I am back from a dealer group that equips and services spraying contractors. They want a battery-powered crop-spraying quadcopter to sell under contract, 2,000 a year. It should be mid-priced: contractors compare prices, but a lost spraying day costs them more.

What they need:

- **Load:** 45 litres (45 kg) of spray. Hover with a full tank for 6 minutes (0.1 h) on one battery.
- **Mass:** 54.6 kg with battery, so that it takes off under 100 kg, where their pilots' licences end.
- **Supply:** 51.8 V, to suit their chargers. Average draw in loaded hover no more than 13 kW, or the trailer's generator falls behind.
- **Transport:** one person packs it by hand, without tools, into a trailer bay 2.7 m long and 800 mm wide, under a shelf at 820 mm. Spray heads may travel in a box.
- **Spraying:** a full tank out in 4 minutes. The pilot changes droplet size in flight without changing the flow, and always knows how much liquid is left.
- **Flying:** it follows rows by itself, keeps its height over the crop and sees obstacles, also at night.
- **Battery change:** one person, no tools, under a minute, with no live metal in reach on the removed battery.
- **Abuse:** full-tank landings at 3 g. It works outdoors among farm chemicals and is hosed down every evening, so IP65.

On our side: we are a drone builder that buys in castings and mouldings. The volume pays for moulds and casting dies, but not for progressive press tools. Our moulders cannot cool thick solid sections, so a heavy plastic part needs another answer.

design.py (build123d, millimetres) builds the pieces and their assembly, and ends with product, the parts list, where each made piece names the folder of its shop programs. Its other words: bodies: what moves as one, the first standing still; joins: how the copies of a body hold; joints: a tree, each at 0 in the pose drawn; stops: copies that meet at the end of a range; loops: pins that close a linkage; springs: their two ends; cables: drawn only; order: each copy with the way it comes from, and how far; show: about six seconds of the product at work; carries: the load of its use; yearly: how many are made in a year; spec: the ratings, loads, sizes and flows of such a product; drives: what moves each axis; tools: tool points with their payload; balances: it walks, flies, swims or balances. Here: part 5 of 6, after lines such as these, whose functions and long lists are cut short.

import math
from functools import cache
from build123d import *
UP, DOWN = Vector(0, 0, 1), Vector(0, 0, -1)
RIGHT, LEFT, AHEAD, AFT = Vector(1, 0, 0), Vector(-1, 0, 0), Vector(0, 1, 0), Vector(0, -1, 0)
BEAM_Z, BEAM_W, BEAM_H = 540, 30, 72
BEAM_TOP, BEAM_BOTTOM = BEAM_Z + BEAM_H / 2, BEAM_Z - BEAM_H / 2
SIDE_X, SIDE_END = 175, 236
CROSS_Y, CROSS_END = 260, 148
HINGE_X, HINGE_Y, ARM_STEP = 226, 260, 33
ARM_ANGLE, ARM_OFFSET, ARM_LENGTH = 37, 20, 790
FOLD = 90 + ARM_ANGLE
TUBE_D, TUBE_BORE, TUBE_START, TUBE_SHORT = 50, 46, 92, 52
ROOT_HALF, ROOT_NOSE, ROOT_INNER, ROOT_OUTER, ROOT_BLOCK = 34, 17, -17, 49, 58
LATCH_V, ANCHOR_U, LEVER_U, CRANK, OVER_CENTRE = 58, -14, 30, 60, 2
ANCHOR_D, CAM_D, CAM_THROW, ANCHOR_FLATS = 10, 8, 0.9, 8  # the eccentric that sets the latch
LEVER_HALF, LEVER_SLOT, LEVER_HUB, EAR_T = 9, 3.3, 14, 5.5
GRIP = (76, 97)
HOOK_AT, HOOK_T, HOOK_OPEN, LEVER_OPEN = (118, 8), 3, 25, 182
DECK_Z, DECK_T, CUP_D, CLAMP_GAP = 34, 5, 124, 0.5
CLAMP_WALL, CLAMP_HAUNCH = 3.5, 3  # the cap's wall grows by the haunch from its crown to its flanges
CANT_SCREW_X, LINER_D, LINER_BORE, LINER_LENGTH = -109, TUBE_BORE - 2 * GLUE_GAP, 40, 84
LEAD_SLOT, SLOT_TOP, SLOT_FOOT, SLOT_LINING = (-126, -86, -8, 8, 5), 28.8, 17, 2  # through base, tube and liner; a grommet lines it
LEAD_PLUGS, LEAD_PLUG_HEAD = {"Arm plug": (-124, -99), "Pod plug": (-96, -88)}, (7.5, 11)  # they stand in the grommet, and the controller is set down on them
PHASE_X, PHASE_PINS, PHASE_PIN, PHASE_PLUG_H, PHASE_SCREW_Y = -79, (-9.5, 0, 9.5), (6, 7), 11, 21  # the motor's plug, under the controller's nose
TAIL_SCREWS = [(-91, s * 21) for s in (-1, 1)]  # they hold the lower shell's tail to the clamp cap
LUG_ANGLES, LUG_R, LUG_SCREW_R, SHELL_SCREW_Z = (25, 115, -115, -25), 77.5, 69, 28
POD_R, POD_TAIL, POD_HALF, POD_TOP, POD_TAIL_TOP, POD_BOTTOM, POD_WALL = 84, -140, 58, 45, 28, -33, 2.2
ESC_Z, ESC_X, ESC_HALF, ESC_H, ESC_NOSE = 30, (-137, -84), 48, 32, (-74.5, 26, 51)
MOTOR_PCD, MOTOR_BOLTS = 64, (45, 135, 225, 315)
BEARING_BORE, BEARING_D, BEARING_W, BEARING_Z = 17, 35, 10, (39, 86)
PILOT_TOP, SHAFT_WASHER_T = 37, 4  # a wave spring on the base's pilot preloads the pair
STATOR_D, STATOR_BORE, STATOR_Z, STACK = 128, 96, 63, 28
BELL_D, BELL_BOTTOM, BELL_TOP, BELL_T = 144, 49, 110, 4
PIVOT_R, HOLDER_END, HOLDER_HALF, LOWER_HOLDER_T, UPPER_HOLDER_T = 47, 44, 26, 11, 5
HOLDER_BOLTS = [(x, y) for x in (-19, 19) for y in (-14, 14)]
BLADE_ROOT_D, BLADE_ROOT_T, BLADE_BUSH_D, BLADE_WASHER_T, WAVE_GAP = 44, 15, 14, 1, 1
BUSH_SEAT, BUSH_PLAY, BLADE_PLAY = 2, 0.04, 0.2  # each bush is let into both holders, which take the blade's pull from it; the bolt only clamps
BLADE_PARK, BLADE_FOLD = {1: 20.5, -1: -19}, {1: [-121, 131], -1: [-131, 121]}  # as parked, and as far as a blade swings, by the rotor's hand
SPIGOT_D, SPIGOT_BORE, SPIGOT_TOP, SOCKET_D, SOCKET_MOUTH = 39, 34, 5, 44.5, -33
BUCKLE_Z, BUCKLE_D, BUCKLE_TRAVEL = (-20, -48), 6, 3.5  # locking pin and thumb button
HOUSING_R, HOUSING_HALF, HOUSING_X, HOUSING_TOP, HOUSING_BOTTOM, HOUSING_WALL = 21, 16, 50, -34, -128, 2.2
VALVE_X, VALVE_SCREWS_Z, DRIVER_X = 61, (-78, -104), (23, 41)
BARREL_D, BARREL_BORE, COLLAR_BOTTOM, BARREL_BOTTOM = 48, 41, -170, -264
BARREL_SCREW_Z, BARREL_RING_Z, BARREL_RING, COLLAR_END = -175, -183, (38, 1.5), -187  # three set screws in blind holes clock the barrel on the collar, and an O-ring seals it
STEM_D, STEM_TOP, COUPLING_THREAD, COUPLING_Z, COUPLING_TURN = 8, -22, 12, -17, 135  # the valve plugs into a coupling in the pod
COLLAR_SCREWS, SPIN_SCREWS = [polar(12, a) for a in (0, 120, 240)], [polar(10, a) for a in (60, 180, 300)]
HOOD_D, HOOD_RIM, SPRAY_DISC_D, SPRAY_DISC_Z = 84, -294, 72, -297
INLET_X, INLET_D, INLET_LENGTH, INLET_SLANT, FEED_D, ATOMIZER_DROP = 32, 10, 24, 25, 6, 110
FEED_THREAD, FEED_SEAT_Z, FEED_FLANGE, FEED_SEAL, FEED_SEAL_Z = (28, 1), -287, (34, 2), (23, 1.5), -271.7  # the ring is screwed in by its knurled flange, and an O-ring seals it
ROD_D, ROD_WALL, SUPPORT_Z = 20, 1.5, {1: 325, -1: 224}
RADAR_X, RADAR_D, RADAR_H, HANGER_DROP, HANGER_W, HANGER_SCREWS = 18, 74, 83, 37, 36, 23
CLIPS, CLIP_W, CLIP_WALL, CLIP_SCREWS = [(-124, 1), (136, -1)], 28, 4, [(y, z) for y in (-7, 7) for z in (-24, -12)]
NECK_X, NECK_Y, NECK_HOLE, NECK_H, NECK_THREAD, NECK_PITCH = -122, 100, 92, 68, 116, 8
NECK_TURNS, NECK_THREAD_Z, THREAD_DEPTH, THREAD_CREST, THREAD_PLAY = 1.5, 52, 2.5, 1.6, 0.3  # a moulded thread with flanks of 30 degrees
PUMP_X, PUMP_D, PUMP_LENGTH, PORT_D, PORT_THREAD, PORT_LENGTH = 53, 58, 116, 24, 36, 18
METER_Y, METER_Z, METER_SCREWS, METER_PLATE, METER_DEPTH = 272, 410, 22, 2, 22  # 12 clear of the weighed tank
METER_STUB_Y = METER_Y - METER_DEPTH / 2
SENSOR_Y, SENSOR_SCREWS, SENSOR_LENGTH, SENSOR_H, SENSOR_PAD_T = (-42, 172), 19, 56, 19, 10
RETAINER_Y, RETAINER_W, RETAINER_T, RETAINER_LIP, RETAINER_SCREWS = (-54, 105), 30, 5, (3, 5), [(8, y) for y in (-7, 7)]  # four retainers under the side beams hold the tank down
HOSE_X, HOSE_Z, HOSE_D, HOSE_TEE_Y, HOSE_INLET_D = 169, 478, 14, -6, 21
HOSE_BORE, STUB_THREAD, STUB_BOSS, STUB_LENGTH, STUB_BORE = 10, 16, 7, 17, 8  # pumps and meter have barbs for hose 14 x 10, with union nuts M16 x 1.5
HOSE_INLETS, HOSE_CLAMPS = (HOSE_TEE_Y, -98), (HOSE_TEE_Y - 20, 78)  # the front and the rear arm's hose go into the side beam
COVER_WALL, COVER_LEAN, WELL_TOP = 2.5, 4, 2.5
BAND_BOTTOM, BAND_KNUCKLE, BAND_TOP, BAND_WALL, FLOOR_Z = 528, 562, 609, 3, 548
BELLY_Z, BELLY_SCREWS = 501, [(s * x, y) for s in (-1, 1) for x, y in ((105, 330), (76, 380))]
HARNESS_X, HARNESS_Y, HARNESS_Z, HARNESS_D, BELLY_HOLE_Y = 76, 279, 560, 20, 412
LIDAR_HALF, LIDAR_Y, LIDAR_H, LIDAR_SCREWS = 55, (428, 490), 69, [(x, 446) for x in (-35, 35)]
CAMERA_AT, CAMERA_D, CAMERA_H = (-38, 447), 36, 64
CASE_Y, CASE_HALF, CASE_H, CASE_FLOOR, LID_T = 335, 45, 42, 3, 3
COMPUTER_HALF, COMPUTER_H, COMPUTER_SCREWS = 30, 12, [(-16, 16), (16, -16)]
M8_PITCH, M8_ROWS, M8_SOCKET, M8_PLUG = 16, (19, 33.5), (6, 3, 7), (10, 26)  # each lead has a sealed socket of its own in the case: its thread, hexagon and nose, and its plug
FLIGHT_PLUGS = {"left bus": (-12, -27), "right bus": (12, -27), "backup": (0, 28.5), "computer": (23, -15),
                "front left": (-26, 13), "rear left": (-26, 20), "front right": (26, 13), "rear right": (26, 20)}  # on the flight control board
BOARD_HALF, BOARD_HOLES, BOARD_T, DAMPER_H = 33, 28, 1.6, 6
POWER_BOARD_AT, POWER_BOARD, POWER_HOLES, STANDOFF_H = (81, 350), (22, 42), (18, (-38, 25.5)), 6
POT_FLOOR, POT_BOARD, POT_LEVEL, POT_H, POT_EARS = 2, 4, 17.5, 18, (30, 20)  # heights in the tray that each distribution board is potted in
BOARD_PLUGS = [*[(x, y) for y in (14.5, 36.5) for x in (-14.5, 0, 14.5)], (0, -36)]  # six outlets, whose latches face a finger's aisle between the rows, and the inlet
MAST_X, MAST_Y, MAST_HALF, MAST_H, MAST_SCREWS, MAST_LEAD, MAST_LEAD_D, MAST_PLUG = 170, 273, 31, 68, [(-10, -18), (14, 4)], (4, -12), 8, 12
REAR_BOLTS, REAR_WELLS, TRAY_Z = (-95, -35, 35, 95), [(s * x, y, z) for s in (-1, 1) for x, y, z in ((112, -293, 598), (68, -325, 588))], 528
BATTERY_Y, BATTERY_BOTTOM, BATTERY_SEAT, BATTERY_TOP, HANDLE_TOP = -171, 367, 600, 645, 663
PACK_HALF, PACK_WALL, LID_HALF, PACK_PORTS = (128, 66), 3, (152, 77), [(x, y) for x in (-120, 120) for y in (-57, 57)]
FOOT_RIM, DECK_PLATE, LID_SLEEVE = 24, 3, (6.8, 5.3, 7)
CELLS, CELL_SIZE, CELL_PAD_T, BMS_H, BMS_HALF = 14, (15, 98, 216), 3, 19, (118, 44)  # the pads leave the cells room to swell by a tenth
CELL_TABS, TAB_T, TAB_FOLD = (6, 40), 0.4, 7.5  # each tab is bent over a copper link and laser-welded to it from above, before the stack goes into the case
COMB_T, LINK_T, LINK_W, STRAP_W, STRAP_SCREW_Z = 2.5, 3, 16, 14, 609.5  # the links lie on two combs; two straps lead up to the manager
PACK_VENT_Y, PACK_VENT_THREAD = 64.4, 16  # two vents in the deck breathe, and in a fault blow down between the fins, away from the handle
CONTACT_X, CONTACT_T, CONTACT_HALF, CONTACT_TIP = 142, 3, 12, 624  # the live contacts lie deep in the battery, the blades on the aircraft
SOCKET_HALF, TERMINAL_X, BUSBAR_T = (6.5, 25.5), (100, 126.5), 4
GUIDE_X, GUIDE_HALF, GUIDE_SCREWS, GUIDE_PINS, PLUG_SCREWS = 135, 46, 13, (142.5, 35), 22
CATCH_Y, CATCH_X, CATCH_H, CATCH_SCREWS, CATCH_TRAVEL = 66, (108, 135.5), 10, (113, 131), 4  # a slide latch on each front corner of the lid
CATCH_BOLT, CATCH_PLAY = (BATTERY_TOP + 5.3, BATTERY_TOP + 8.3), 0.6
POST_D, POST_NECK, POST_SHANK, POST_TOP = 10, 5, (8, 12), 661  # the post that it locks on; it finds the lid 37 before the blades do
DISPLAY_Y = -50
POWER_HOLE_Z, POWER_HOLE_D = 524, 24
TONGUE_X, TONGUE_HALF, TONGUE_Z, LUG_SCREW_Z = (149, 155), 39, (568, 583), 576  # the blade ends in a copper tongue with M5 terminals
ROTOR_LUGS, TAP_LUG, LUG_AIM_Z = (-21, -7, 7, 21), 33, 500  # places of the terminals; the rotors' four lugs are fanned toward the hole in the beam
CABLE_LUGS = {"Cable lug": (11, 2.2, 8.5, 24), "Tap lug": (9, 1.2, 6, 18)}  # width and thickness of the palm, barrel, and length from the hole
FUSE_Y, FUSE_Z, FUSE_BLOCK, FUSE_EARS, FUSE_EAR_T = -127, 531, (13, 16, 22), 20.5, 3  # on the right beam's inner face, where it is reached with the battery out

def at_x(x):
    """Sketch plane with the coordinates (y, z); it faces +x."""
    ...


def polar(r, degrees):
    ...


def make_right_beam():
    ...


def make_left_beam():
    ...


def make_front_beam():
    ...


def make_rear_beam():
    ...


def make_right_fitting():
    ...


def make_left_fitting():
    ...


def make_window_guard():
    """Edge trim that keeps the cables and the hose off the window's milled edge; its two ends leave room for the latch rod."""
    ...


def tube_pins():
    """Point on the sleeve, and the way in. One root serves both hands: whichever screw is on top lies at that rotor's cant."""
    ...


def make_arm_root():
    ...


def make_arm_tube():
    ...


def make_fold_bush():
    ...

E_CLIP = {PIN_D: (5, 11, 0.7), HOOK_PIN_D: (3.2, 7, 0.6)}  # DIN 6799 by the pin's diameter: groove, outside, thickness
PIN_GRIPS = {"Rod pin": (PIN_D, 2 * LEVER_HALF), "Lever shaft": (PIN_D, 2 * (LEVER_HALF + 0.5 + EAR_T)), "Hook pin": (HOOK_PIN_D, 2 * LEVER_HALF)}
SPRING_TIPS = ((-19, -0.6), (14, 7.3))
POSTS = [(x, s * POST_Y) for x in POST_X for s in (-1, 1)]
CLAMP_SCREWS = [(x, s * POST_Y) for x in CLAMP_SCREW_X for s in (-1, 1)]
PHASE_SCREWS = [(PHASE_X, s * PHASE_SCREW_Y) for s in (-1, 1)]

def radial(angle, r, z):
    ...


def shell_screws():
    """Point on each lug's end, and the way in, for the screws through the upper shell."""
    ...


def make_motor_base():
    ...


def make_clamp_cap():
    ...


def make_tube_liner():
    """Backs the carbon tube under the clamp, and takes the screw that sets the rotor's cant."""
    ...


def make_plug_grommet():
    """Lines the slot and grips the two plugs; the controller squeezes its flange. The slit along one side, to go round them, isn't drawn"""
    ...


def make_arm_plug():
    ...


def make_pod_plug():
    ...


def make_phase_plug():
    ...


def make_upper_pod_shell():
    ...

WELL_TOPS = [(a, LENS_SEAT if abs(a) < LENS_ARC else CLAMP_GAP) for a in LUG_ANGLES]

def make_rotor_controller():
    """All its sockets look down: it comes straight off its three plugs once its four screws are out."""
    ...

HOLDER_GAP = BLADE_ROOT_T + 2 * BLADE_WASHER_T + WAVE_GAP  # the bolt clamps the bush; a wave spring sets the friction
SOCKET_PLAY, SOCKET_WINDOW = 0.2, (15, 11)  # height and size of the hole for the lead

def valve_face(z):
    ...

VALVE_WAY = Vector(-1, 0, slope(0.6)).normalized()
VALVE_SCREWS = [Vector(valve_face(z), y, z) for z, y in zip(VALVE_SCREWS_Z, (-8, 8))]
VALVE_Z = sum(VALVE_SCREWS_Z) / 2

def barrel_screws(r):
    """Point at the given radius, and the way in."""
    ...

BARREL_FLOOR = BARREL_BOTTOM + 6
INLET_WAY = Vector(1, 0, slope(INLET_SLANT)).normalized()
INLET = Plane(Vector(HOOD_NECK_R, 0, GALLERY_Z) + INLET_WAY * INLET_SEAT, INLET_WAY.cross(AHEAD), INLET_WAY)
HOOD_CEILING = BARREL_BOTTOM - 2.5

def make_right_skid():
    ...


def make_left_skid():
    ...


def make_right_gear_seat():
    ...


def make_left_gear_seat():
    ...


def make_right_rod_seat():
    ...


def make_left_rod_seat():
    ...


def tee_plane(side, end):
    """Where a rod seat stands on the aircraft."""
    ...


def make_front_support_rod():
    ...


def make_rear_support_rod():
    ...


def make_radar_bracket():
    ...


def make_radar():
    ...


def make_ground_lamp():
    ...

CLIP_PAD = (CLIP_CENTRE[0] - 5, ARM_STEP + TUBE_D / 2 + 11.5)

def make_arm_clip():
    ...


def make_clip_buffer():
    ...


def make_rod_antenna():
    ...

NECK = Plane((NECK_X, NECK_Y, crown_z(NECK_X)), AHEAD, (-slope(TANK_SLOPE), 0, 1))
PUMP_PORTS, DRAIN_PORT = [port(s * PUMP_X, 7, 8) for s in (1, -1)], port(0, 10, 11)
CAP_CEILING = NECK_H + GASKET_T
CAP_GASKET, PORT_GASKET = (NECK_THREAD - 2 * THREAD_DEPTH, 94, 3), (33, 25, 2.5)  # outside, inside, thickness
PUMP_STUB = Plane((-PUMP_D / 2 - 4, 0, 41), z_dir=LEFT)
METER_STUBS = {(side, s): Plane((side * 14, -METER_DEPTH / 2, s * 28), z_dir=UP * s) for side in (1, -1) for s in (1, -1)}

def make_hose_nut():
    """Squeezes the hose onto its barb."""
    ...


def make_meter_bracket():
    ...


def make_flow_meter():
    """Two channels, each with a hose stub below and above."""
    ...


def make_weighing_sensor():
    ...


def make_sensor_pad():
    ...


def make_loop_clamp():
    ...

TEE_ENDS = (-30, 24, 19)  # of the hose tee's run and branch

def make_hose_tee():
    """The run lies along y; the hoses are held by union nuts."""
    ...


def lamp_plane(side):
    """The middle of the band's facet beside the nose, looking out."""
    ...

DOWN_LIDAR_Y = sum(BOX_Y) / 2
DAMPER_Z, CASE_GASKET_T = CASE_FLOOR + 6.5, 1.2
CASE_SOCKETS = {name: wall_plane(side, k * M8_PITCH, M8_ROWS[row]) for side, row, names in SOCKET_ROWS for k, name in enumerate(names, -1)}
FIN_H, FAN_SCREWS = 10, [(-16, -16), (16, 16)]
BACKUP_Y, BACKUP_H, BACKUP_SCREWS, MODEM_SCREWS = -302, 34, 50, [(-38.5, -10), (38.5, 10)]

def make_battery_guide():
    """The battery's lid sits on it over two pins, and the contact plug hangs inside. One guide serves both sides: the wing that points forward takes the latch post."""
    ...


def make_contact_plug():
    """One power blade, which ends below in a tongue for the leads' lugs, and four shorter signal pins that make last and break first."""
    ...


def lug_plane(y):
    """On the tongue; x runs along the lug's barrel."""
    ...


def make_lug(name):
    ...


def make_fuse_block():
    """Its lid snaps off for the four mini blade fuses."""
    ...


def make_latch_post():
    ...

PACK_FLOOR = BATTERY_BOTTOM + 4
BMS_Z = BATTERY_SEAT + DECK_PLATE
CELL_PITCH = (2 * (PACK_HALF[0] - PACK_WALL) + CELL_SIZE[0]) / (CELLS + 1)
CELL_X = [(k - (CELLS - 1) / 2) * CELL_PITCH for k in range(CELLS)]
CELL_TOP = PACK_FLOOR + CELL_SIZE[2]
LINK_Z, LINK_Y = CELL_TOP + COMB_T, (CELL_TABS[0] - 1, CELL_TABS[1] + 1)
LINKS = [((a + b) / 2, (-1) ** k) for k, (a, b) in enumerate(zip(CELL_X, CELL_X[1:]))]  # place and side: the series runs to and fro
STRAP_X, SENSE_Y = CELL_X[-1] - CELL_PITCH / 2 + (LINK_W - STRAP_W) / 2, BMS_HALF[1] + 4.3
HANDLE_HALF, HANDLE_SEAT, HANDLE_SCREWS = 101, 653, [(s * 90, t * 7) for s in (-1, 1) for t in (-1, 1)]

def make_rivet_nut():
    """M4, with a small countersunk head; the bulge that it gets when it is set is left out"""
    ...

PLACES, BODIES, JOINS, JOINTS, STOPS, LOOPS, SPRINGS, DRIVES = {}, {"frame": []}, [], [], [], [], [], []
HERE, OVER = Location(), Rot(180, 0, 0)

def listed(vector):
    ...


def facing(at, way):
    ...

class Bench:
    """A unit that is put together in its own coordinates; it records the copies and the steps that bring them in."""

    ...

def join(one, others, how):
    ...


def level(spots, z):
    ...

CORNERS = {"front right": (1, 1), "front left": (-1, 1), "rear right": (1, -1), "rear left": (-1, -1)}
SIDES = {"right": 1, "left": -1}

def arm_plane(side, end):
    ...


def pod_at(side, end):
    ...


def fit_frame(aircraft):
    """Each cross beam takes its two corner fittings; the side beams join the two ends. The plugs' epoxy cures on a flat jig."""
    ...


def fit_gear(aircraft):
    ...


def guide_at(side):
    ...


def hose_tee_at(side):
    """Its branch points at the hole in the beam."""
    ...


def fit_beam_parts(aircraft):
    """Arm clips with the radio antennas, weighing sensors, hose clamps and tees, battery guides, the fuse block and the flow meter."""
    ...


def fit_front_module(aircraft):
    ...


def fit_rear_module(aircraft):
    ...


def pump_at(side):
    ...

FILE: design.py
def fit_tank(aircraft, pads):
    unit = Bench()
    tank = unit.put("Tank")
    join(unit.put("Filler neck", NECK.location, NECK.z_dir, 20), tank, "weld")  # neck and ports are spin-welded
    for plane in (*PUMP_PORTS, DRAIN_PORT):
        join(unit.put("Tank port", plane.location, plane.z_dir, 15), tank, "weld")
    aircraft.take("tank", unit, UP, 450)
    join(tank, pads, "rests")
    for side in SIDES.values():
        for y in RETAINER_Y:
            retainer = Bench(Pos(side * SIDE_X, y, BEAM_BOTTOM) * Rot(0, 0, 90 - 90 * side))
            retainer.put("Tank retainer", HERE, RIGHT, 60)
            retainer.screws("Cap screw M4x10", level(RETAINER_SCREWS, -RETAINER_T), UP, 15)
            aircraft.steps += retainer.steps
    for word, plane in (*zip(SIDES, PUMP_PORTS), ("drain", DRAIN_PORT)):
        outlet = Bench(plane.location)
        if word == "drain":
            outlet.put("Drain cap")
        else:
            aircraft.put("Bottom filter", plane.location, plane.z_dir, 50)
            parts = outlet.step([outlet.copy("Pump case"), outlet.copy("Pump rotor", body=f"{word} pump")])
            outlet.joint(f"{word} pump", "hinge", "frame", (0, 0, 42), UP)
            DRIVES.append({"joint": f"{word} pump", "by": parts, "rated": 0.35, "peak": 0.7, "speed": 18000})
        outlet.put("Port gasket", Pos(0, 0, PORT_LENGTH - 0.25), DOWN, 20)
        aircraft.take(f"{word} outlet", outlet, plane.z_dir, 18)
        if word != "drain":
            aircraft.put("Hose nut", plane.location * PUMP_STUB.location, -plane.x_dir, STUB_LENGTH + 3)
    neck = Bench(NECK.location)
    join(neck.put("Filler strainer", HERE, UP, 150), "Filler neck-1", "rests")
    cap = Bench(NECK.location, "cap")
    cap.put("Filler cap")
    join(cap.put("Relief valve", Pos(0, 0, CAP_CEILING + 3), UP, 15), "Filler cap-1", "snap")
    join(cap.put("Cap gasket", Pos(0, 0, CAP_CEILING - CAP_GASKET[2]), DOWN, 40), "Filler cap-1", "press")
    neck.take("cap", cap, UP, 45, lead=NECK_PITCH, at=neck.point(0, 0, NECK_H))
    neck.joint("cap", "screw", "frame", (0, 0, NECK_H), UP, pitch=NECK_PITCH, range=[0, 360 * NECK_TURNS + 20], comes_out=True)
    aircraft.steps += neck.steps


def fit_cells(stack):
    """The cells are stacked between their pads; the two combs slide in with links and straps, and every tab is welded from above, on the open bench."""
    beside = lambda x: Plane((x - CELL_PAD_T / 2, 0, PACK_FLOOR + CELL_SIZE[2] / 2), UP, RIGHT).location
    foams, cells, tabs = [stack.put("Cell pad", beside(CELL_X[0] - CELL_PITCH / 2))], [], {1: [], -1: []}
    for k, x in enumerate(CELL_X):
        cells.append(stack.copy("Cell", Pos(x, 0, PACK_FLOOR)))
        for side, row in tabs.items():  # each tab is bent toward its link, and the end cells' tabs inward
            way = {0: 1, CELLS - 1: -1}.get(k, side * (-1) ** k)
            row.append(stack.copy("Cell tab", Pos(x, side * sum(CELL_TABS) / 2, CELL_TOP) * Rot(0, 0, 90 - 90 * way)))
        stack.step([cells[-1], tabs[1][-1], tabs[-1][-1]], RIGHT, 20)
        foams.append(stack.put("Cell pad", beside(x + CELL_PITCH / 2), RIGHT, 20))
        join(cells[-1], foams[-2:], "glue")
    for word, side in (("front", 1), ("rear", -1)):
        board = Bench(stack.at, "battery")
        comb = board.put("Tab comb", Rot(0, 0, 90 - 90 * side))
        pairs = {k: Pos(x, s * sum(LINK_Y) / 2, LINK_Z) for k, (x, s) in enumerate(LINKS) if s == side}
        welds = dict(zip(board.put_all("Cell link", pairs.values(), UP, 15), (tabs[side][k:k + 2] for k in pairs)))
        if side < 0:
            welds |= zip(board.put_all("End strap", [Pos(s * STRAP_X, 0) for s in (-1, 1)], UP, 15), (tabs[side][0], tabs[side][-1]))
        for link, welded in welds.items():
            join(link, comb, "glue")
            join(link, welded, "weld")
        stack.take(f"{word} link board", board, AHEAD * side, 55)
    return cells, [foams[0], foams[-1]]


def fit_battery(aircraft):
    pack = Bench(Pos(0, BATTERY_Y), "battery")
    case = pack.put("Battery case")
    join(pack.put("Battery foot", HERE, DOWN, 40), case, "glue")
    pack.screws("Countersunk screw M5x16", level(PACK_PORTS, BATTERY_BOTTOM), UP)
    stack = Bench(pack.at, "battery")
    cells, end_pads = fit_cells(stack)
    pack.take("cell stack", stack, UP, 240)
    join(case, end_pads, "glue")
    for turn in (0, 180):
        join(pack.put("Gap filler", Rot(0, 0, turn), in_place="poured"), [case, *cells], "glue")
    cover = Bench(pack.at, "battery")
    deck = cover.put("Battery deck")
    cover.screws("Battery vent", [(0, s * PACK_VENT_Y, BATTERY_SEAT) for s in (1, -1)], UP, 15)
    cover.put_all("Vent nut", [Pos(0, s * PACK_VENT_Y, BMS_Z) for s in (1, -1)], UP, 12)
    pack.take("deck with vents", cover, UP, 25)
    join(deck, [case, pack.put("Battery manager", Pos(0, 0, BMS_Z), UP, 30), *pack.put_all("Contact socket", [HERE, Rot(0, 0, 180)], UP, 30)], "glue")
    pack.screws("Cap screw M6x12", [(s * STRAP_X, -BMS_HALF[1] - LINK_T, STRAP_SCREW_Z) for s in (1, -1)], AHEAD)
    pack.put_all("Busbar", [Rot(0, 0, a) * Pos(0, 0, BMS_Z + BMS_H) for a in (0, 180)], UP, 30)
    pack.screws("Cap screw M6x12", [(s * x, 0, BMS_Z + BMS_H + BUSBAR_T) for s in (1, -1) for x in TERMINAL_X], DOWN)
    lid, bolts = Bench(pack.at, "battery"), {}
    join(lid.put("Battery lid"), [deck, lid.put("Charge display", Pos(0, DISPLAY_Y, BATTERY_TOP - 0.8), UP, 10)], "glue")
    lid.put("Battery handle", Pos(0, 0, HANDLE_SEAT), UP, 20)
    lid.screws("Tapping screw 2.9x9.5", level(HANDLE_SCREWS, HANDLE_SEAT - COVER_WALL), UP, 70)
    for word, side in SIDES.items():
        place, name = Pos(0, CATCH_Y) * Rot(0, 0, 90 - 90 * side), f"{word} battery latch"
        _, bolts[side] = lid.step([lid.copy("Battery latch", place), lid.copy("Latch bolt", place, name)], UP, 15)
        lid.screws("Cap screw M3x6", [(side * x, CATCH_Y, BATTERY_TOP - COVER_WALL) for x in CATCH_SCREWS], UP, 60)
        pack.joint(name, "slide", "battery", (side * CATCH_X[1], CATCH_Y, CATCH_BOLT[0]), LEFT * side, range=[0, CATCH_TRAVEL])
    pack.take("battery lid", lid, UP, 45)
    pack.put_all("Lid sleeve", [Pos(x, y, BATTERY_SEAT) for x, y in PACK_PORTS], UP, 55)
    pack.screws("Cap screw M5x20", level(PACK_PORTS, BATTERY_SEAT + LID_SLEEVE[2]), DOWN, 70)
    aircraft.take("battery", pack, UP, 320)
    for side, bolt in bolts.items():  # the seated battery lines the posts up before they are screwed tight
        x, y = side * GUIDE_PINS[0], BATTERY_Y + CATCH_Y
        aircraft.put("Latch post", Pos(x, y), UP, 80, aside={bolt: listed(LEFT * (side * CATCH_TRAVEL))})
        aircraft.screws("Cap screw M4x12", [(x, y, BATTERY_SEAT - POST_SHANK[1] - 3)], UP)
    pack.joint("battery", "slide", "frame", (0, 0, BATTERY_SEAT), UP, range=[0, 300], comes_out=True, after={f"{word} battery latch": CATCH_TRAVEL for word in SIDES}, holds_by=[bolts[1], "Latch post-1"])
    STOPS.append({"joint": "battery", "at": 0, "between": [deck, "Battery guide-1"]})


def fit_pin(unit, name, at, up):
    """A latch pin, head up, and its clip."""
    d, grip = PIN_GRIPS[name]
    head = Plane((*at, up * grip / 2), AHEAD, UP * up).location
    pin = unit.put(name, head, UP * up, grip + 10)
    clip = unit.put(f"E-clip {E_CLIP[d][0]}", head * Pos(0, 0, -grip - 0.22 - E_CLIP[d][2]) * Rot(0, 0, 180), AHEAD, 12)
    join(clip, pin, "snap")
    return pin

def fit_motor(pod, corner):
    rotor = f"{corner} rotor"
    motor = Bench(pod.at, pod.body)
    carrier = motor.put("Stator carrier")
    stator = motor.put("Stator", HERE, UP, 60)
    join(stator, carrier, "glue")
    for z in BEARING_Z[::-1]:
        rings = motor.step([motor.copy("Bearing outer ring", Pos(0, 0, z)), motor.copy("Bearing inner ring", Pos(0, 0, z), rotor)], DOWN, z)
        if z > BEARING_Z[0]:
            join(rings[0], carrier, "press")
            motor.put("Bearing spacer", Pos(0, 0, BEARING_Z[0] + BEARING_W), DOWN, 70, rotor)
    bell_unit = Bench(pod.at * Rot(0, 0, rotor_turn(*CORNERS[corner])), rotor)
    bell = bell_unit.put("Rotor bell")
    magnets = bell_unit.put("Magnet ring", HERE, DOWN, 60)
    join(magnets, bell, "glue")
    join(bell_unit.put("Motor shaft", HERE, UP, 85), bell, "press")
    motor.take(rotor, bell_unit, UP, 80)
    motor.put("Shaft washer", Pos(0, 0, BEARING_Z[0] - SHAFT_WASHER_T), DOWN, 15, rotor)
    motor.screws("Shaft screw, thread lock", [(0, 0, BEARING_Z[0] - SHAFT_WASHER_T)], UP, 25, rotor)
    pod.put("Bearing spring", Pos(0, 0, PILOT_TOP), UP, 15)
    pod.take(f"{corner} motor", motor, UP, 40)
    DRIVES.append({"joint": rotor, "by": [stator, magnets], "rated": 16, "peak": 28, "speed": 15000})


def fit_pod(pod, corner):
    base = pod.put("Motor base", HERE, UP, 40)
    cap = pod.put("Clamp cap", HERE, DOWN, 40)
    pod.screws("Cap screw M4x10", [(CANT_SCREW_X, 0, -TUBE_D / 2 - CLAMP_WALL)], UP)
    pod.screws("Cap screw M5x16", level(CLAMP_SCREWS, -CLAMP_GAP - 6), UP)
    join(pod.put("Plug grommet", HERE, UP, 20), [base, *[pod.put(name, HERE, UP, 20) for name in LEAD_PLUGS]], "press")
    pod.put("Upper pod shell", HERE, UP, 60)
    for at, way in shell_screws():
        pod.screws("Button screw M3x8", [at - way * POD_WALL], way)
    fit_motor(pod, corner)
    socket = Bench(pod.at, pod.body)
    bracket = socket.put("Atomizer bracket")
    socket.grommet("Lead grommet", (-SOCKET_D / 2 - 0.6, 0, SOCKET_WINDOW[0]), LEFT, bracket)
    join(socket.put("Atomizer socket", HERE, DOWN, 60), bracket, "glue")
    pod.take(f"{corner} atomizer bracket", socket, DOWN, 70)
    pod.screws("Motor screw, thread lock", [radial(a, MOTOR_PCD / 2, DECK_Z - DECK_T - 4) for a in MOTOR_BOLTS], UP, 80)
    pod.put("Phase plug", HERE, UP, 90)
    pod.screws("Cap screw M3x8", level(PHASE_SCREWS, ESC_Z + 3), DOWN, 90)
    pod.put("Rotor controller", HERE, UP, 90)
    pod.screws("Cap screw M3x8", level(POSTS, ESC_Z + 3), DOWN, 45)
    under = Bench(pod.at, pod.body)
    shell = under.put("Lower pod shell")
    join(under.put("Light strip", HERE, RIGHT, 30), shell, "glue")
    under.put("Hose coupling", Pos(VALVE_X, 0), UP, 45)
    under.put("Coupling nut", Pos(VALVE_X, 0, POD_BOTTOM - 3.5) * Rot(0, 0, 30), DOWN, 15)
    under.put("Light lens", HERE, UP, 20)
    pod.take(f"{corner} lower shell", under, DOWN, 45)
    pod.screws("Cap screw M3x10", [radial(a, LUG_SCREW_R, top - 2) for a, top in WELL_TOPS], UP, 50)
    pod.screws("Button screw M3x8", level(TAIL_SCREWS, POD_BOTTOM), UP)
    return base, cap


def fit_atomizer(arm, pod, corner):
    name, spin = f"{corner} atomizer", f"{corner} disc"
    unit = Bench(pod.at, name)
    housing = unit.put("Atomizer housing")
    join(unit.put("Atomizer driver", HERE, UP, 140), housing, "glue")  # potted in its bay
    collar = Bench(pod.at, name)
    collar.put("Atomizer collar")
    collar.put("Barrel O-ring", Pos(0, 0, BARREL_RING_Z), DOWN, 10)
    unit.take(f"{corner} collar", collar, DOWN, 20)
    unit.screws("Cap screw M3x8", level(COLLAR_SCREWS, HOUSING_BOTTOM + 3), DOWN, 150)
    buckle, slider = unit.step([unit.copy("Buckle body"), unit.copy("Buckle slider", body=f"{corner} buckle")], path=[unit.way(RIGHT * 10), unit.way(UP * 70)])
    join(housing, [buckle, unit.put("Atomizer plug", HERE, UP, 15)], "glue")
    join(housing, unit.screws("Threaded insert", VALVE_SCREWS, VALVE_WAY, 10), "press")
    unit.put("Solenoid valve", HERE, RIGHT, 20)
    unit.screws("Cap screw M3x8", [at - VALVE_WAY * 3 for at in VALVE_SCREWS], VALVE_WAY)
    barrel = Bench(pod.at, name)
    case = barrel.put("Atomizer barrel")
    motor = barrel.step([barrel.copy("Spin motor"), barrel.copy("Spin shaft", body=spin)], UP, 140)
    join(barrel.put("Shaft seal", HERE, DOWN, 45), case, "press")
    unit.take(f"{corner} barrel", barrel, DOWN, 25)
    for at, way in barrel_screws(BARREL_D / 2):
        unit.screws("Set screw M4x5", [at], way, 15)
    feed = Bench(pod.at, name)
    hood, inlet = feed.put("Atomizer hood"), feed.put("Liquid inlet", INLET.location, INLET_WAY, 15)
    join(inlet, hood, "press")
    join(feed.put("Feed tube", HERE, UP, 15), inlet, "glue")
    unit.take(f"{corner} hood", feed, DOWN, 45)
    unit.screws("Cap screw M3x14", level(SPIN_SCREWS, HOOD_CEILING), UP, 50)
    spool = Bench(pod.at, name)
    spool.put("Feed ring")
    spool.put("Feed O-ring", Pos(0, 0, FEED_SEAL_Z), UP, 10)
    unit.take(f"{corner} feed ring", spool, DOWN, 45)
    unit.put("Spray disc", HERE, DOWN, 20, spin)
    unit.put("Disc nut", Pos(0, 0, SPRAY_DISC_Z), DOWN, 15, spin)
    unit.take(f"{corner} arm and pod", arm, UP, 50, aside={slider: pod.way(RIGHT * BUCKLE_TRAVEL)})
    # Pulled off, the atomizer parts from its hose and its lead by itself: the coupling shuts the arm's side, and the valve its own
    pod.joint(name, "slide", pod.body, (0, 0, HOUSING_TOP), DOWN, range=[0, ATOMIZER_DROP], comes_out=True, after={f"{corner} buckle": BUCKLE_TRAVEL},
              holds_by=[slider, slider.replace("Buckle slider", "Atomizer bracket")])
    pod.joint(f"{corner} buckle", "slide", name, (0, 0, BUCKLE_Z[1]), RIGHT, range=[0, BUCKLE_TRAVEL])
    pod.joint(spin, "hinge", name, (0, 0, BARREL_BOTTOM), DOWN)  # the way that tightens its nut
    DRIVES.append({"joint": spin, "by": motor, "rated": 0.15, "peak": 0.35, "speed": 90000})
    return unit


def rotor_turn(side, end):
    """The angle of the parked propeller in its pod."""
    arm = math.degrees(math.atan2(end * math.sin(math.radians(ARM_ANGLE)), side * math.cos(math.radians(ARM_ANGLE))))
    return (90 + BLADE_PARK[side * end] - arm) % 180


def fit_propeller(pod, corner, hand):
    rotor = f"{corner} rotor"
    hub = Bench(pod.at * Rot(0, 0, rotor_turn(*CORNERS[corner])) * Pos(0, 0, BELL_TOP), rotor)
    hub.put("Lower holder", HERE, UP, 20)
    hub.screws("Holder screw, thread lock", level(HOLDER_BOLTS, LOWER_HOLDER_T), DOWN)
    top = LOWER_HOLDER_T + HOLDER_GAP
    for k in (1, 2):
        pivot, name = Rot(0, 0, 180 * (k - 1)) * Pos(PIVOT_R, 0, LOWER_HOLDER_T), f"{corner} blade {k}"
        hub.put("Blade bush", pivot * Pos(0, 0, -BUSH_SEAT), UP, 20)
        hub.put("Blade washer", pivot, UP, 20)
        word, eye = "Anticlockwise" if hand > 0 else "Clockwise", pivot * Pos(0, 0, BLADE_WASHER_T + BLADE_ROOT_T / 2)
        shots = Bench(hub.at, name)
        spar, blade = shots.put(f"{word} spar", eye), shots.put(f"{word} blade", eye, UP, 40)
        join(blade, spar, "overmould")
        hub.take(name, shots, UP, 20)
        washer = hub.put("Blade washer", pivot * Pos(0, 0, BLADE_WASHER_T + BLADE_ROOT_T), UP, 20)
        hub.put("Wave spring", pivot * Pos(0, 0, 2 * BLADE_WASHER_T + BLADE_ROOT_T), UP, 20)
        hub.joint(name, "hinge", rotor, pivot.position, UP, range=BLADE_FOLD[hand], holds_by=[washer, blade])
    hub.put("Upper holder", Pos(0, 0, top), UP, 20)
    hub.put_all("Washer M8", [Pos(s * PIVOT_R, 0, top + UPPER_HOLDER_T) for s in (1, -1)], UP, 10)
    hub.screws("Blade bolt, thread lock", [(s * PIVOT_R, 0, top + UPPER_HOLDER_T + 1.6) for s in (1, -1)], DOWN, 45)
    pod.steps += hub.steps
    pod.joint(rotor, "hinge", pod.body, (0, 0, BEARING_Z[1]), UP * hand)


def stowed(corner):
    """The propeller across its arm, with both blades pointing outward."""
    side, end = CORNERS[corner]
    return {f"{corner} rotor": round(side * end * (90 - rotor_turn(side, end))), f"{corner} blade 1": -90, f"{corner} blade 2": 90}


def fit_arm(aircraft, corner):
    side, end = CORNERS[corner]
    name, lever, rod, hook, up = f"{corner} arm", f"{corner} lever", f"{corner} rod", f"{corner} hook", side * end
    arm, pod = Bench(arm_plane(side, end).location, name), Bench(pod_at(side, end), name)
    root = arm.put("Arm root")
    tube = pod.put("Arm tube", Pos(TUBE_START - ARM_LENGTH, 0), RIGHT, 80)
    join(tube, root, "glue")
    pins = Bench(arm.at, name)
    for at, way in tube_pins():
        pins.screws("Button screw M4x6", [at], way, 15)
    pod.steps += pins.steps
    join(pod.put("Tube liner", Pos(-TUBE_SHORT, 0), RIGHT, LINER_LENGTH + 10), tube, "glue")
    for half in fit_pod(pod, corner):
        join(half, tube, "clamp")
    arm.steps += pod.steps
    latch = Bench(arm.at * Pos(LEVER_U, LATCH_V), lever)
    handle = latch.put("Latch lever")
    sleeve = latch.put("Lever sleeve", at_x(GRIP[0]).location, LEFT, GRIP[1] + 15)
    join(sleeve, handle, "glue")
    latch.put("Latch rod", Pos(ANCHOR_U - LEVER_U, 0), AHEAD, 30, rod)
    fit_pin(latch, "Rod pin", (CRANK, -OVER_CENTRE), up)
    arm.take(f"{corner} latch", latch, AHEAD, 40)
    fit_pin(arm, "Lever shaft", (LEVER_U, LATCH_V), up)
    tip = Bench(latch.at * Pos(*HOOK_AT), lever)
    tip.put("Safety hook", Pos(0, 0, -HOOK_T - 0.1), RIGHT, 25, hook)
    spring = tip.put("Hook spring", Pos(0, 0, 0.1), AHEAD, 25)
    fit_pin(tip, "Hook pin", (0, 0), up)
    arm.steps += tip.steps
    fold = Bench(arm.at, name)
    fold.take(name, fit_atomizer(arm, pod, corner), RIGHT, 50)
    fold.put("Folding shaft", facing(UP * (up * ROOT_HALF), UP * up), UP * up, 90)
    fold.put("Washer M6", facing(DOWN * (up * ROOT_HALF), DOWN * up), DOWN * up, 12)
    fold.put("Locknut M6", facing(DOWN * (up * (ROOT_HALF + 1.6)), DOWN * up), DOWN * up, 11)
    anchor = Bench(arm.at * Plane((ANCHOR_U, LATCH_V - CAM_THROW, 0), AHEAD, UP * side).location)
    anchor.put("Eccentric pin", HERE, UP, 35)
    anchor.put("Washer M6", facing(DOWN * LEVER_HALF, DOWN), DOWN, 12)
    anchor.put("Locknut M6", facing(DOWN * (LEVER_HALF + 1.6), DOWN), DOWN, 11)
    aircraft.steps += fold.steps + anchor.steps

    # A front arm swings over the rear one with its atomizer off; the rear arm then folds under it. One side is folded before the other:
    # with both front arms back and both rear arms out, the aircraft stands tail-heavy.
    front, rear = (f"{word} {corner.split()[1]}" for word in ("front", "rear"))
    first = {hook: HOOK_OPEN, **stowed(front), **stowed(rear), f"{front} buckle": BUCKLE_TRAVEL, f"{front} atomizer": ATOMIZER_DROP}
    if end < 0:
        first |= {f"{front} hook": HOOK_OPEN, f"{front} lever": LEVER_OPEN}
    fitting = f"{'Right' if side > 0 else 'Left'} fitting-{1 if end > 0 else 2}"
    fold.joint(name, "hinge", "frame", (0, 0, 0), DOWN, range=[-0.02, FOLD], after={**first, lever: 6})
    fold.joint(lever, "hinge", name, (LEVER_U, LATCH_V, 0), UP, range=[0, LEVER_OPEN], after=first)
    fold.joint(rod, "hinge", lever, (LEVER_U + CRANK, LATCH_V - OVER_CENTRE, 0), UP)
    tip.joint(hook, "hinge", lever, (0, 0, 0), UP, range=[0, HOOK_OPEN])
    LOOPS.append({"between": [rod, "frame"], "at": fold.point(ANCHOR_U, LATCH_V, 0), "axis": fold.way(UP)})
    STOPS.append({"joint": name, "at": 0, "between": [root, fitting]})
    SPRINGS.append({"copy": spring, "from": [lever, tip.point(*SPRING_TIPS[0], 2.4)], "to": [hook, tip.point(*SPRING_TIPS[1], -1.5)]})


def fit_aircraft():
    aircraft = Bench()
    fit_frame(aircraft)
    fit_gear(aircraft)
    pads = fit_beam_parts(aircraft)
    for corner in CORNERS:
        fit_arm(aircraft, corner)
    fit_tank(aircraft, pads)
    fit_front_module(aircraft)
    fit_rear_module(aircraft)
    for corner, (side, end) in CORNERS.items():
        pod = Bench(pod_at(side, end), f"{corner} arm")
        fit_propeller(pod, corner, side * end)
        aircraft.steps += pod.steps
    fit_battery(aircraft)
    return aircraft.steps


ORDER = fit_aircraft()


def placed(piece, name):
    return [place * piece for place in PLACES[name]]


# ---------------------------------------------------------------- cables and hoses

CABLES = []
POWER_D, PHASE_D, BUS_D, LEAD_D, CORE_D, STRAND_D, ARM_HOSE_D = 7, 6.5, 5, 3, 1.5, 1, 10
# Each line's place (v, z) in the fitting's window, clear of the latch rod, and the angle at which its coil starts
ARM_LINES = {"hose": (33, -15.5, -90), "bus": (33, -7, -5), "far": (37, 8, 65), "near": (29.5, 8, 150)}
COIL_U, COIL_R, COIL_STEP, COIL_STEPS = 125, 19, 31, {1: 12, -1: 14}  # by quarter turns
LEAD_COLOURS = {1: "#a3201a rubber", -1: "black rubber"}
PLUG_Z, LOOM_Z = FLOOR_Z + STANDOFF_H + POT_BOARD + BOARD_T + 15, FLOOR_Z + 52


def on(body, points, at=HERE):
    return [(body, (at * Pos(*p)).position) for p in points]


def lay(d, corners, finish="black rubber"):
    """A cable along straight runs, with a bend of four diameters at each corner where there is room."""
    runs = [b[1] - a[1] for a, b in zip(corners, corners[1:])]
    wanted = [0, *[d * max(4 * math.tan(math.radians(a.get_angle(b)) / 2), 1.5) for a, b in zip(runs, runs[1:])], 0]
    room = [min(1, 0.97 * run.length / max(wanted[k] + wanted[k + 1], 0.1)) for k, run in enumerate(runs)]
    legs = [0, *[wanted[k] * min(room[k - 1], room[k]) for k in range(1, len(runs))], 0]
    through = []
    for k, run in enumerate(runs):
        way = run.normalized()
        ends = [(corners[k][0], corners[k][1] + way * legs[k]), (corners[k + 1][0], corners[k + 1][1] - way * legs[k + 1])]
        if (ends[1][1] - ends[0][1]).length < d and 0 < k < len(runs) - 1:
            ends = [(ends[0][0], (ends[0][1] + ends[1][1]) / 2)]
        through += [[body, [round(v, 1) for v in point], listed(way)] for body, point in ends]
    CABLES.append({"d": d, "finish": finish, "through": through})


def corner_points(side, end, points):
    """Points given for the front right corner, taken to another corner."""
    return on("frame", [(side * x, end * y, BEAM_Z + end * (z - BEAM_Z)) for x, y, z in points])


def into_arm(corner, line):
    """Through the fitting's window into the root, and on in a loose coil in the tube. The coil holds 80 of slack; the fold draws 55 of it."""
    (side, end), (v, z, start) = CORNERS[corner], ARM_LINES[line]
    at = arm_plane(side, end).location
    coil = [(COIL_U + k * COIL_STEP, *polar(COIL_R, start + 90 * k)) for k in range(COIL_STEPS[end] + 1)]
    inside = [(26, v - ARM_OFFSET, z), (62, 0.4 * (v - ARM_OFFSET), 0.75 * z), *coil]
    return [*on("frame", [(-14, v, side * z)], at), *on(f"{corner} arm", [(u, ARM_OFFSET + across, side * up) for u, across, up in inside], at)]


def in_pod(corner, points, body="arm"):
    return on(f"{corner} {body}", points, pod_at(*CORNERS[corner]))


def to_arm_plug(corner, along, y, z):
    x = LEAD_PLUGS["Arm plug"][0] + along
    return in_pod(corner, [(-175, 2 * y, z), (x, y, z), (x, y, SLOT_FOOT)])


def into_side_beam(side, x, y, z):
    """Through the grommet under a battery guide; y and z count from its middle."""
    return on("frame", [(side * at, BATTERY_Y + y, POWER_HOLE_Z + z) for at in (x, SIDE_X + 2.5)])


def from_lug(side, name, y, *more):
    """The mouth of a lug's barrel, and points so much further on."""
    _, _, barrel, length = CABLE_LUGS[name]
    return on("frame", [(length + on_, 0, barrel / 2) for on_ in (0, *more)], guide_at(side) * lug_plane(y).location)


def from_contact(side, y, z):
    """A rotor's lead, straight on from its lug, and into the side beam."""
    mouth = from_lug(side, "Cable lug", side * y)
    return [*mouth, *into_side_beam(side, abs(mouth[0][1].X), y * (POWER_HOLE_Z + z - LUG_AIM_Z) / (LUG_SCREW_Z - LUG_AIM_Z), z)]


def from_tap(side, fuse):
    """Plus comes from one of the four fuses, and minus from the left contact's tap."""
    x, z = SIDE_X - BEAM_W / 2 - 12 + 4 * (fuse % 2), 3 * (fuse // 2)
    start = on("frame", [(x, FUSE_Y - FUSE_BLOCK[1], POWER_HOLE_Z + z)]) if side > 0 else from_lug(side, "Tap lug", TAP_LUG, 14)
    return [*start, *into_side_beam(side, x - 4, 0, z)]


def from_plug(side, plug, pin=0):
    """Up from one of a distribution board's plugs; pin is a single core's distance from the plug's middle."""
    x, y = side * POWER_BOARD_AT[0] + BOARD_PLUGS[plug][0] + pin, POWER_BOARD_AT[1] + BOARD_PLUGS[plug][1]
    return on("frame", [(x, y, PLUG_Z), (x, y, LOOM_Z)])


def to_beam(side, z=0, pin=0, over_plugs=True):
    """Back through the bracket and into the front beam."""
    x = side * HARNESS_X + pin
    return on("frame", [(x, 322, LOOM_Z)] * over_plugs + [(x, 294, HARNESS_Z + z), (x, CROSS_Y - 3, HARNESS_Z + z)])


def from_board(side, plug, z=0, pin=0):
    return [*from_plug(side, plug, pin), *to_beam(side, z, pin, BOARD_PLUGS[plug][1] > 0)]


def in_case(points, on_=Plane.XY):
    return on("frame", points, Pos(0, CASE_Y, FLOOR_Z) * on_.location)


def from_case(name, reach=13):
    """Out of one of the plugs on the controller's case."""
    return in_case([(0, 0, M8_SOCKET[1] + M8_PLUG[1] + more) for more in (0, reach)], CASE_SOCKETS[name])


def case_to_beam(side, name, z):
    """From a plug in the case's side, in a loop over the distribution board, and into the front beam."""
    out = from_case(name, 30)
    return [*out, *on("frame", [(out[1][1].X, out[1][1].Y, LOOM_Z + 25), (side * HARNESS_X, 306, LOOM_Z + 25)]), *to_beam(side, z, 0, False)]


def to_belly(side, plug, x):
    """Forward, and down through the hole in the bracket's floor."""
    return [*from_plug(side, plug), *on("frame", [(x, BELLY_HOLE_Y + 2, LOOM_Z), (x, BELLY_HOLE_Y + 2, 518)])]


def round_corner(side, end, z):
    """From the cross beam through a fitting into the side beam."""
    return corner_points(side, end, [(120, CROSS_Y, z), (SIDE_X, CROSS_Y, z), (SIDE_X, 180, z)])


def lay_power():
    """Plus comes from the right contact and minus from the left; each crosses over in the front and the rear beam."""
    for word, side in SIDES.items():
        colour, pole = LEAD_COLOURS[side], (16 - 4 * side, 2.5 * side, -2)
        for end, place in ((1, "front"), (-1, "rear")):
            near, far = f"{place} {word}", f"{place} {'left' if side > 0 else 'right'}"
            lay(POWER_D, [*from_contact(side, end * ROTOR_LUGS[3], 0), *corner_points(side, end, [(SIDE_X, 259, 557)]), *into_arm(near, "near"), *to_arm_plug(near, *pole)], colour)
            lay(POWER_D, [*from_contact(side, end * ROTOR_LUGS[2], 6 * end), *corner_points(side, end, [(SIDE_X + 3, CROSS_Y + 3, 540 + 5 * side)]), *corner_points(-side, end, [(165, CROSS_Y, 557)]),
                          *into_arm(far, "far"), *to_arm_plug(far, *pole)], colour)
        for fuse, board in enumerate((1, -1)):  # 0.5 mm2 cores, which suit the inlet's pitch of 2 and its seals
            lay(CORE_D, [*from_tap(side, fuse), *round_corner(side, 1, 528)[::-1], *from_board(board, 6, 3, -side)[::-1]], colour)
        pigtail = on("frame", [(CONTACT_X + 2, -TAP_LUG, z) for z in (TONGUE_Z[1], 544)], guide_at(side))
        lay(LEAD_D, [*pigtail, *into_side_beam(side, CONTACT_X + 2, 0, -3), *round_corner(side, 1, 532)[::-1], *from_board(side, 0, 3)[::-1]])  # the battery's bus
        lay(LEAD_D, on("battery", [(side * 84, 22, BMS_Z + BMS_H - 6), (side * 84, 22, BMS_Z + 28), (side * (CONTACT_X - SOCKET_HALF[0]), 22, BMS_Z + 28)], Pos(0, BATTERY_Y)))
    lay(LEAD_D, from_lug(1, "Tap lug", TAP_LUG, LUG_SCREW_Z - CABLE_LUGS["Tap lug"][3] - FUSE_Z - FUSE_BLOCK[0]), LEAD_COLOURS[1])  # feeds the fuses
    lay(0.5, on("battery", [(0, DISPLAY_Y, BATTERY_TOP - 0.8), (0, DISPLAY_Y, BATTERY_TOP - 10), (0, -42, BMS_Z + BMS_H), (0, -42, BMS_Z + BMS_H - 6)], Pos(0, BATTERY_Y)))  # the power button's tail
    for x, s in LINKS:  # the sense leads
        low, high = LINK_Z + LINK_T / 2, STRAP_SCREW_Z
        lay(STRAND_D, on("battery", [(x, s * LINK_Y[1], low), (x, s * SENSE_Y, low), (x, s * SENSE_Y, high), (x, s * BMS_HALF[1], high)], Pos(0, BATTERY_Y)))


def from_tee(side, end):
    """Up into the side beam: the front arm's hose from the tee's branch, the rear arm's from its run."""
    front, rear = HOSE_INLETS
    if end > 0:
        return [*on("frame", [(0, 0, TEE_ENDS[2])], hose_tee_at(side)), *on("frame", [(side * (SIDE_X + 3.2), front, 520), (side * (SIDE_X + 2), front + 30, 541)])]
    return on("frame", [(side * HOSE_X, front + TEE_ENDS[0], HOSE_Z), (side * HOSE_X, rear + 22, HOSE_Z), (side * SIDE_X, rear + 2, 500), (side * SIDE_X, rear - 4, 520), (side * SIDE_X, rear - 35, 539)])


def lay_arm(corner):
    side, end = CORNERS[corner]
    start, outlet = case_to_beam(side, corner, -3 * end), sum(LEAD_PLUGS["Pod plug"]) / 2
    way = corner_points(side, 1, [(115, CROSS_Y + 3, 557), (160, CROSS_Y + 3, 558)]) if end > 0 else [*round_corner(side, 1, 536), *corner_points(side, -1, [(SIDE_X - 3, 195, 556), (SIDE_X - 3, 257, 558)])]
    lay(BUS_D, [*start, *way, *into_arm(corner, "bus"), *to_arm_plug(corner, 3.5, 0, 2)])
    lay(ARM_HOSE_D, [*from_tee(side, end), *corner_points(side, end, [(SIDE_X, 200, 541), (SIDE_X, 257, 547)]), *into_arm(corner, "hose"),
                     *in_pod(corner, [(-175, 0, -12), (-44, 0, -12), (-22, 42, -14), *[(VALVE_X + x, y, COUPLING_Z) for x, y in (polar(r, COUPLING_TURN) for r in (58, 20))]])], "#3a3c40 rubber")
    for y in PHASE_PINS:
        lay(PHASE_D, in_pod(corner, [(PHASE_X + 5.5, y, DECK_Z + 3.5), (-59, y, DECK_Z + 4.5), (-56, y, STATOR_Z - 7)]))
    lay(4, in_pod(corner, [(outlet, 2, SLOT_FOOT), (outlet, 2, 4), (-62, 0, 4), (-40, 0, SOCKET_WINDOW[0]), (-10, 0, SOCKET_WINDOW[0])]))
    lay(4, in_pod(corner, [(0, 0, SPIGOT_TOP - 8), (0, 0, VALVE_Z + 1.5), (DRIVER_X[0], 0, VALVE_Z + 1.5)], "atomizer"))
    lay(3, in_pod(corner, [(DRIVER_X[0], 0, VALVE_Z - 2), (0, 0, VALVE_Z - 2), (0, 0, BARREL_FLOOR + 68)], "atomizer"))
    for core, colour in LEAD_COLOURS.items():  # the valve's and the light's two cores
        x, z = outlet + 0.8 * core, -4.6 - 0.8 * core
        lay(CORE_D, in_pod(corner, [(DRIVER_X[1], core, VALVE_Z), (valve_face(VALVE_Z), core, VALVE_Z)], "atomizer"), colour)
        lay(CORE_D, in_pod(corner, [(x, -3, SLOT_FOOT), (x, -3, z + 10), (-42, -7, z + 10), (-20, -38, z), (30, -38, z), (64, 0, z), (POD_R, 0, z)]), colour)


def to_pump(side, y):
    return on("frame", [(-45, y, PUMP_LENGTH + 30), (0, y, PUMP_LENGTH + 30), (0, y, PUMP_LENGTH)], pump_at(side))


def lay_spraying(side):
    pump = pump_at(side)
    below_meter, above_meter = (METER_STUBS[side, s].offset(STUB_LENGTH).origin + (0, METER_Y, METER_Z) for s in (-1, 1))
    lay(HOSE_D, [*on("frame", [(0, 0, STUB_LENGTH), (0, 0, STUB_LENGTH + 38)], pump * PUMP_STUB.location), *on("frame", [(side * 14, METER_STUB_Y, 335), below_meter])], "#3a3c40 rubber")
    lay(HOSE_D, on("frame", [above_meter, (side * 14, METER_STUB_Y, 494), (side * 120, METER_Y - 14, HOSE_Z + 6), (side * 160, 190, HOSE_Z - 10), (side * HOSE_X, 110, HOSE_Z),
                             (side * HOSE_X, HOSE_TEE_Y + TEE_ENDS[1], HOSE_Z)]), "#3a3c40 rubber")
    below_fitting = on("frame", [(side * 165, CROSS_Y, 540), (side * 165, CROSS_Y, 470)])
    lay(BUS_D, [*from_board(side, 0), *on("frame", [(side * 115, CROSS_Y, 545)]), *below_fitting, *on("frame", [(side * 110, 275, 330)]), *to_pump(side, 0)])
    for fuse, other in enumerate((1, -1), 2):
        lay(LEAD_D, [*from_tap(side, fuse), *on("frame", [(side * 169, CROSS_Y - 6, 528), (side * 169, CROSS_Y - 6, 470), (side * 114, 279, 330)]), *to_pump(other, 4.2 * side)], LEAD_COLOURS[side])


def lay_sensors(side):
    for y in SENSOR_Y:
        lay(LEAD_D, [*from_board(side, 1), *round_corner(side, 1, 552)[:2], *on("frame", [(side * SIDE_X, y, 552), (side * SIDE_X, y, BEAM_TOP)])])
    x, y = side * (MAST_X + MAST_LEAD[0]), MAST_Y + MAST_LEAD[1]
    lay(LEAD_D, [*from_board(side, 1, 3), *on("frame", [(side * 110, CROSS_Y, 556), (x, y, 556), (x, y, BEAM_Z + ARM_STEP + ROOT_HALF + MAST_H - MAST_PLUG)])])
    lay(LEAD_D, [*to_belly(side, 3, side * 4), *on("frame", [(side * 36, 426, 518)]), *on("frame", [(0, 0, -32), (0, 0, -16)], lamp_plane(side).location)])
    lay(4, [*from_plug(side, 5), *on("frame", [(side * 50, 422, LOOM_Z)]), *from_case("right bus" if side > 0 else "left bus")[::-1]])
    # The rear tray: backup battery, radio modem, and the modem's antenna leads
    tray = on("frame", [(side * HARNESS_X, -CROSS_Y + 3, HARNESS_Z), (side * HARNESS_X, BACKUP_Y, HARNESS_Z)])
    modem = on("frame", [(side * 60, BACKUP_Y, TRAY_Z + 51), (side * 35, BACKUP_Y, TRAY_Z + 51)])
    along = [*round_corner(side, 1, 520), *round_corner(side, -1, 524)[::-1], *tray]
    if side < 0:
        lay(LEAD_D, [*from_case("backup"), *on("frame", [(-45, 422, LOOM_Z), (-50, 380, LOOM_Z + 6)]), *to_beam(side, -3), *along, *on("frame", [(side * 43, BACKUP_Y, HARNESS_Z)])])
        lay(LEAD_D, [*from_board(side, 2, -3), *along, *modem])
        lay(LEAD_D, [*case_to_beam(side, "modem", 5), *along, *modem])
    y, x, z = CLIPS[1][0], side * (SIDE_X + BEAM_W / 2 + CLIP_PAD[0]), BEAM_Z - CLIP_PAD[1] - 12
    lay(2, [*modem[::-1], *tray[::-1], *round_corner(side, -1, 530)[:2],
            *on("frame", [(side * (SIDE_X + 5), HOSE_TEE_Y - 6, 545), (side * (SIDE_X + 5), HOSE_TEE_Y - 6, 490), (side * 200, y - 70, 480), (x, y - 35, z), (x, y - 10, z)])])

def lay_case():
    """The sockets' flying leads: Ethernet to the computer, the rest under it to the board's plugs."""
    board, under = DAMPER_Z + DAMPER_H + BOARD_T, CASE_H + CASE_GASKET_T - COMPUTER_H
    for name, plane in CASE_SOCKETS.items():
        inside = lambda *depths: in_case([(0, 0, -deep) for deep in depths], plane)
        if name in FLIGHT_PLUGS:
            (x, y), down = FLIGHT_PLUGS[name], plane.offset(-M8_SOCKET[0] - 5).origin
            lay(STRAND_D, [*inside(M8_SOCKET[0], M8_SOCKET[0] + 4), *in_case([(down.X, down.Y, under - 3), (x, y, under - 3), (x, y, board + (4.3 if name in CORNERS else 7))])])
        else:
            lay(2, inside(M8_SOCKET[0], plane.origin.dot(plane.z_dir) - COMPUTER_HALF - 0.6))
    lay(LEAD_D, in_case(level([FLIGHT_PLUGS["computer"]], board + 7) + level([FLIGHT_PLUGS["computer"]], under)))  # the computer's 12 V and bus
    for core, colour in LEAD_COLOURS.items():  # the fan
        lay(CORE_D, [*from_plug(1, 4, core), *in_case([(x, -2 * core, CASE_H + CASE_GASKET_T + LID_T + FIN_H + 5) for x in (50, 20)])], colour)


def lay_nose_and_gear():
    """Each lidar, the camera and the radar have a lead for 12 V and an Ethernet lead."""
    lay(4, [*from_plug(-1, 3), *on("frame", [(-30, 408, LOOM_Z), (-30, LIDAR_Y[0], LOOM_Z)])])
    lay(LEAD_D, [*from_case("forward lidar"), *on("frame", [(48, 422, LOOM_Z - 10), (48, 388, LOOM_Z + 6), (20, 400, LOOM_Z + 6), (20, LIDAR_Y[0], LOOM_Z + 6)])])
    for name, x, (x1, y1) in (("downward lidar", -4, (0, DOWN_LIDAR_Y)), ("camera", 0, CAMERA_AT)):
        down = on("frame", [(x, BELLY_HOLE_Y + 5, FLOOR_Z + 6), (x, BELLY_HOLE_Y + 5, 518), (x1 + 2, y1, 518), (x1 + 2, y1, BELLY_Z)])
        lay(LEAD_D, [*to_belly(-1, 4, x / 4), *on("frame", [(x1 - 2, y1, 518), (x1 - 2, y1, BELLY_Z)])])
        lay(LEAD_D, [*from_case(name, 11), *down])
    below_fitting = lambda side: on("frame", [(side * 115, CROSS_Y, 545), (side * 170, CROSS_Y + 6, 545), (side * 170, CROSS_Y + 6, 475)])
    lay(LEAD_D, [*from_board(1, 2), *below_fitting(1), *on("frame", [(60, METER_STUB_Y, METER_Z), (32, METER_STUB_Y, METER_Z)])])
    y, z = tee_plane(1, 1).origin.Y, SUPPORT_Z[1]
    lay(LEAD_D, [*from_board(-1, 2), *below_fitting(-1), *on("frame", [(-165, y + 24, z + 10), (-60, y + 14, z - 8), (-50, y, z - HANGER_DROP - 4), (-29, y, z - HANGER_DROP - 4)])])
    x, y, z = MAST_X + MAST_LEAD[0], tee_plane(1, -1).origin.Y, SUPPORT_Z[-1]
    for dx, start in ((-1.5, from_board(1, 2)), (1.5, case_to_beam(1, "radar", 5))):
        lay(LEAD_D, [*start, *round_corner(1, 1, 524), *on("frame", [(x, -MAST_Y - MAST_LEAD[1], 524), (x, -MAST_Y - MAST_LEAD[1], 440), (196, y + 12, z + 50), (170, y + 14, z + 4), (90, y + 14, z - 4),
                                                                     (80, y, z - HANGER_DROP - 8), (RADAR_X + RADAR_D / 2 - dx, y, z - HANGER_DROP - 8)], Pos(dx, 0))])


def lay_cables():
    lay_power()
    for corner in CORNERS:
        lay_arm(corner)
    for side in (1, -1):
        lay_spraying(side)
        lay_sensors(side)
    lay_case()
    lay_nose_and_gear()


lay_cables()


if __name__ == "__main__":
    assembly = Compound(children=[
        *placed(make_front_beam(), "Front beam"),  # Front beam
        *placed(make_right_fitting(), "Right fitting"),  # Right fitting
        *placed(make_fold_bush(), "Fold bush"),  # Fold bush
        *placed(make_window_guard(), "Window guard"),  # Window guard
        *placed(make_left_fitting(), "Left fitting"),  # Left fitting
        *placed(make_rear_beam(), "Rear beam"),  # Rear beam
        *placed(make_right_beam(), "Right beam"),  # Right beam
        *placed(make_left_beam(), "Left beam"),  # Left beam
        *placed(make_right_skid(), "Right skid"),  # Right skid
        *placed(make_right_gear_seat(), "Right gear seat"),  # Right gear seat
        *placed(make_left_gear_seat(), "Left gear seat"),  # Left gear seat
        *placed(make_left_skid(), "Left skid"),  # Left skid
        *placed(make_front_support_rod(), "Front support rod"),  # Front support rod
        *placed(make_radar_bracket(), "Radar bracket"),  # Radar bracket
        *placed(make_ground_lamp(), "Ground lamp"),  # Ground lamp
        *placed(make_right_rod_seat(), "Right rod seat"),  # Right rod seat
        *placed(make_left_rod_seat(), "Left rod seat"),  # Left rod seat
        *placed(make_rear_support_rod(), "Rear support rod"),  # Rear support rod
        *placed(make_radar(), "Radar"),  # Radar
        *placed(make_rivet_nut(), "Rivet nut"),  # Rivet nut
        *placed(make_arm_clip(), "Arm clip"),  # Arm clip
        *placed(make_clip_buffer(), "Clip buffer"),  # Clip buffer
        *placed(make_rod_antenna(), "Rod antenna"),  # Rod antenna
        *placed(make_weighing_sensor(), "Weighing sensor"),  # Weighing sensor
        *placed(make_sensor_pad(), "Sensor pad"),  # Sensor pad
        *placed(make_loop_clamp(), "Loop clamp"),  # Loop clamp
        *placed(make_hose_tee(), "Hose tee"),  # Hose tee
        *placed(make_battery_guide(), "Battery guide"),  # Battery guide
        *placed(make_contact_plug(), "Contact plug"),  # Contact plug
        *placed(make_lug("Cable lug"), "Cable lug"),  # Cable lug
        *placed(make_lug("Tap lug"), "Tap lug"),  # Tap lug
        *placed(make_fuse_block(), "Fuse block"),  # Fuse block
        *placed(make_latch_post(), "Latch post"),  # Latch post
        *placed(make_meter_bracket(), "Meter bracket"),  # Meter bracket
        *placed(make_flow_meter(), "Flow meter"),  # Flow meter
        *placed(make_hose_nut(), "Hose nut"),  # Hose nut
        *placed(make_arm_root(), "Arm root"),  # Arm root
        *placed(make_arm_tube(), "Arm tube"),  # Arm tube
        *placed(make_tube_liner(), "Tube liner"),  # Tube liner
        *placed(make_motor_base(), "Motor base"),  # Motor base
        *placed(make_clamp_cap(), "Clamp cap"),  # Clamp cap
        *placed(make_upper_pod_shell(), "Upper pod shell"),  # Upper pod shell
        *placed(make_rotor_controller(), "Rotor controller"),  # Rotor controller
        *placed(make_plug_grommet(), "Plug grommet"),  # Plug grommet
        *placed(make_arm_plug(), "Arm plug"),  # Arm plug
        *placed(make_pod_plug(), "Pod plug"),  # Pod plug
        *placed(make_phase_plug(), "Phase plug"),  # Phase plug
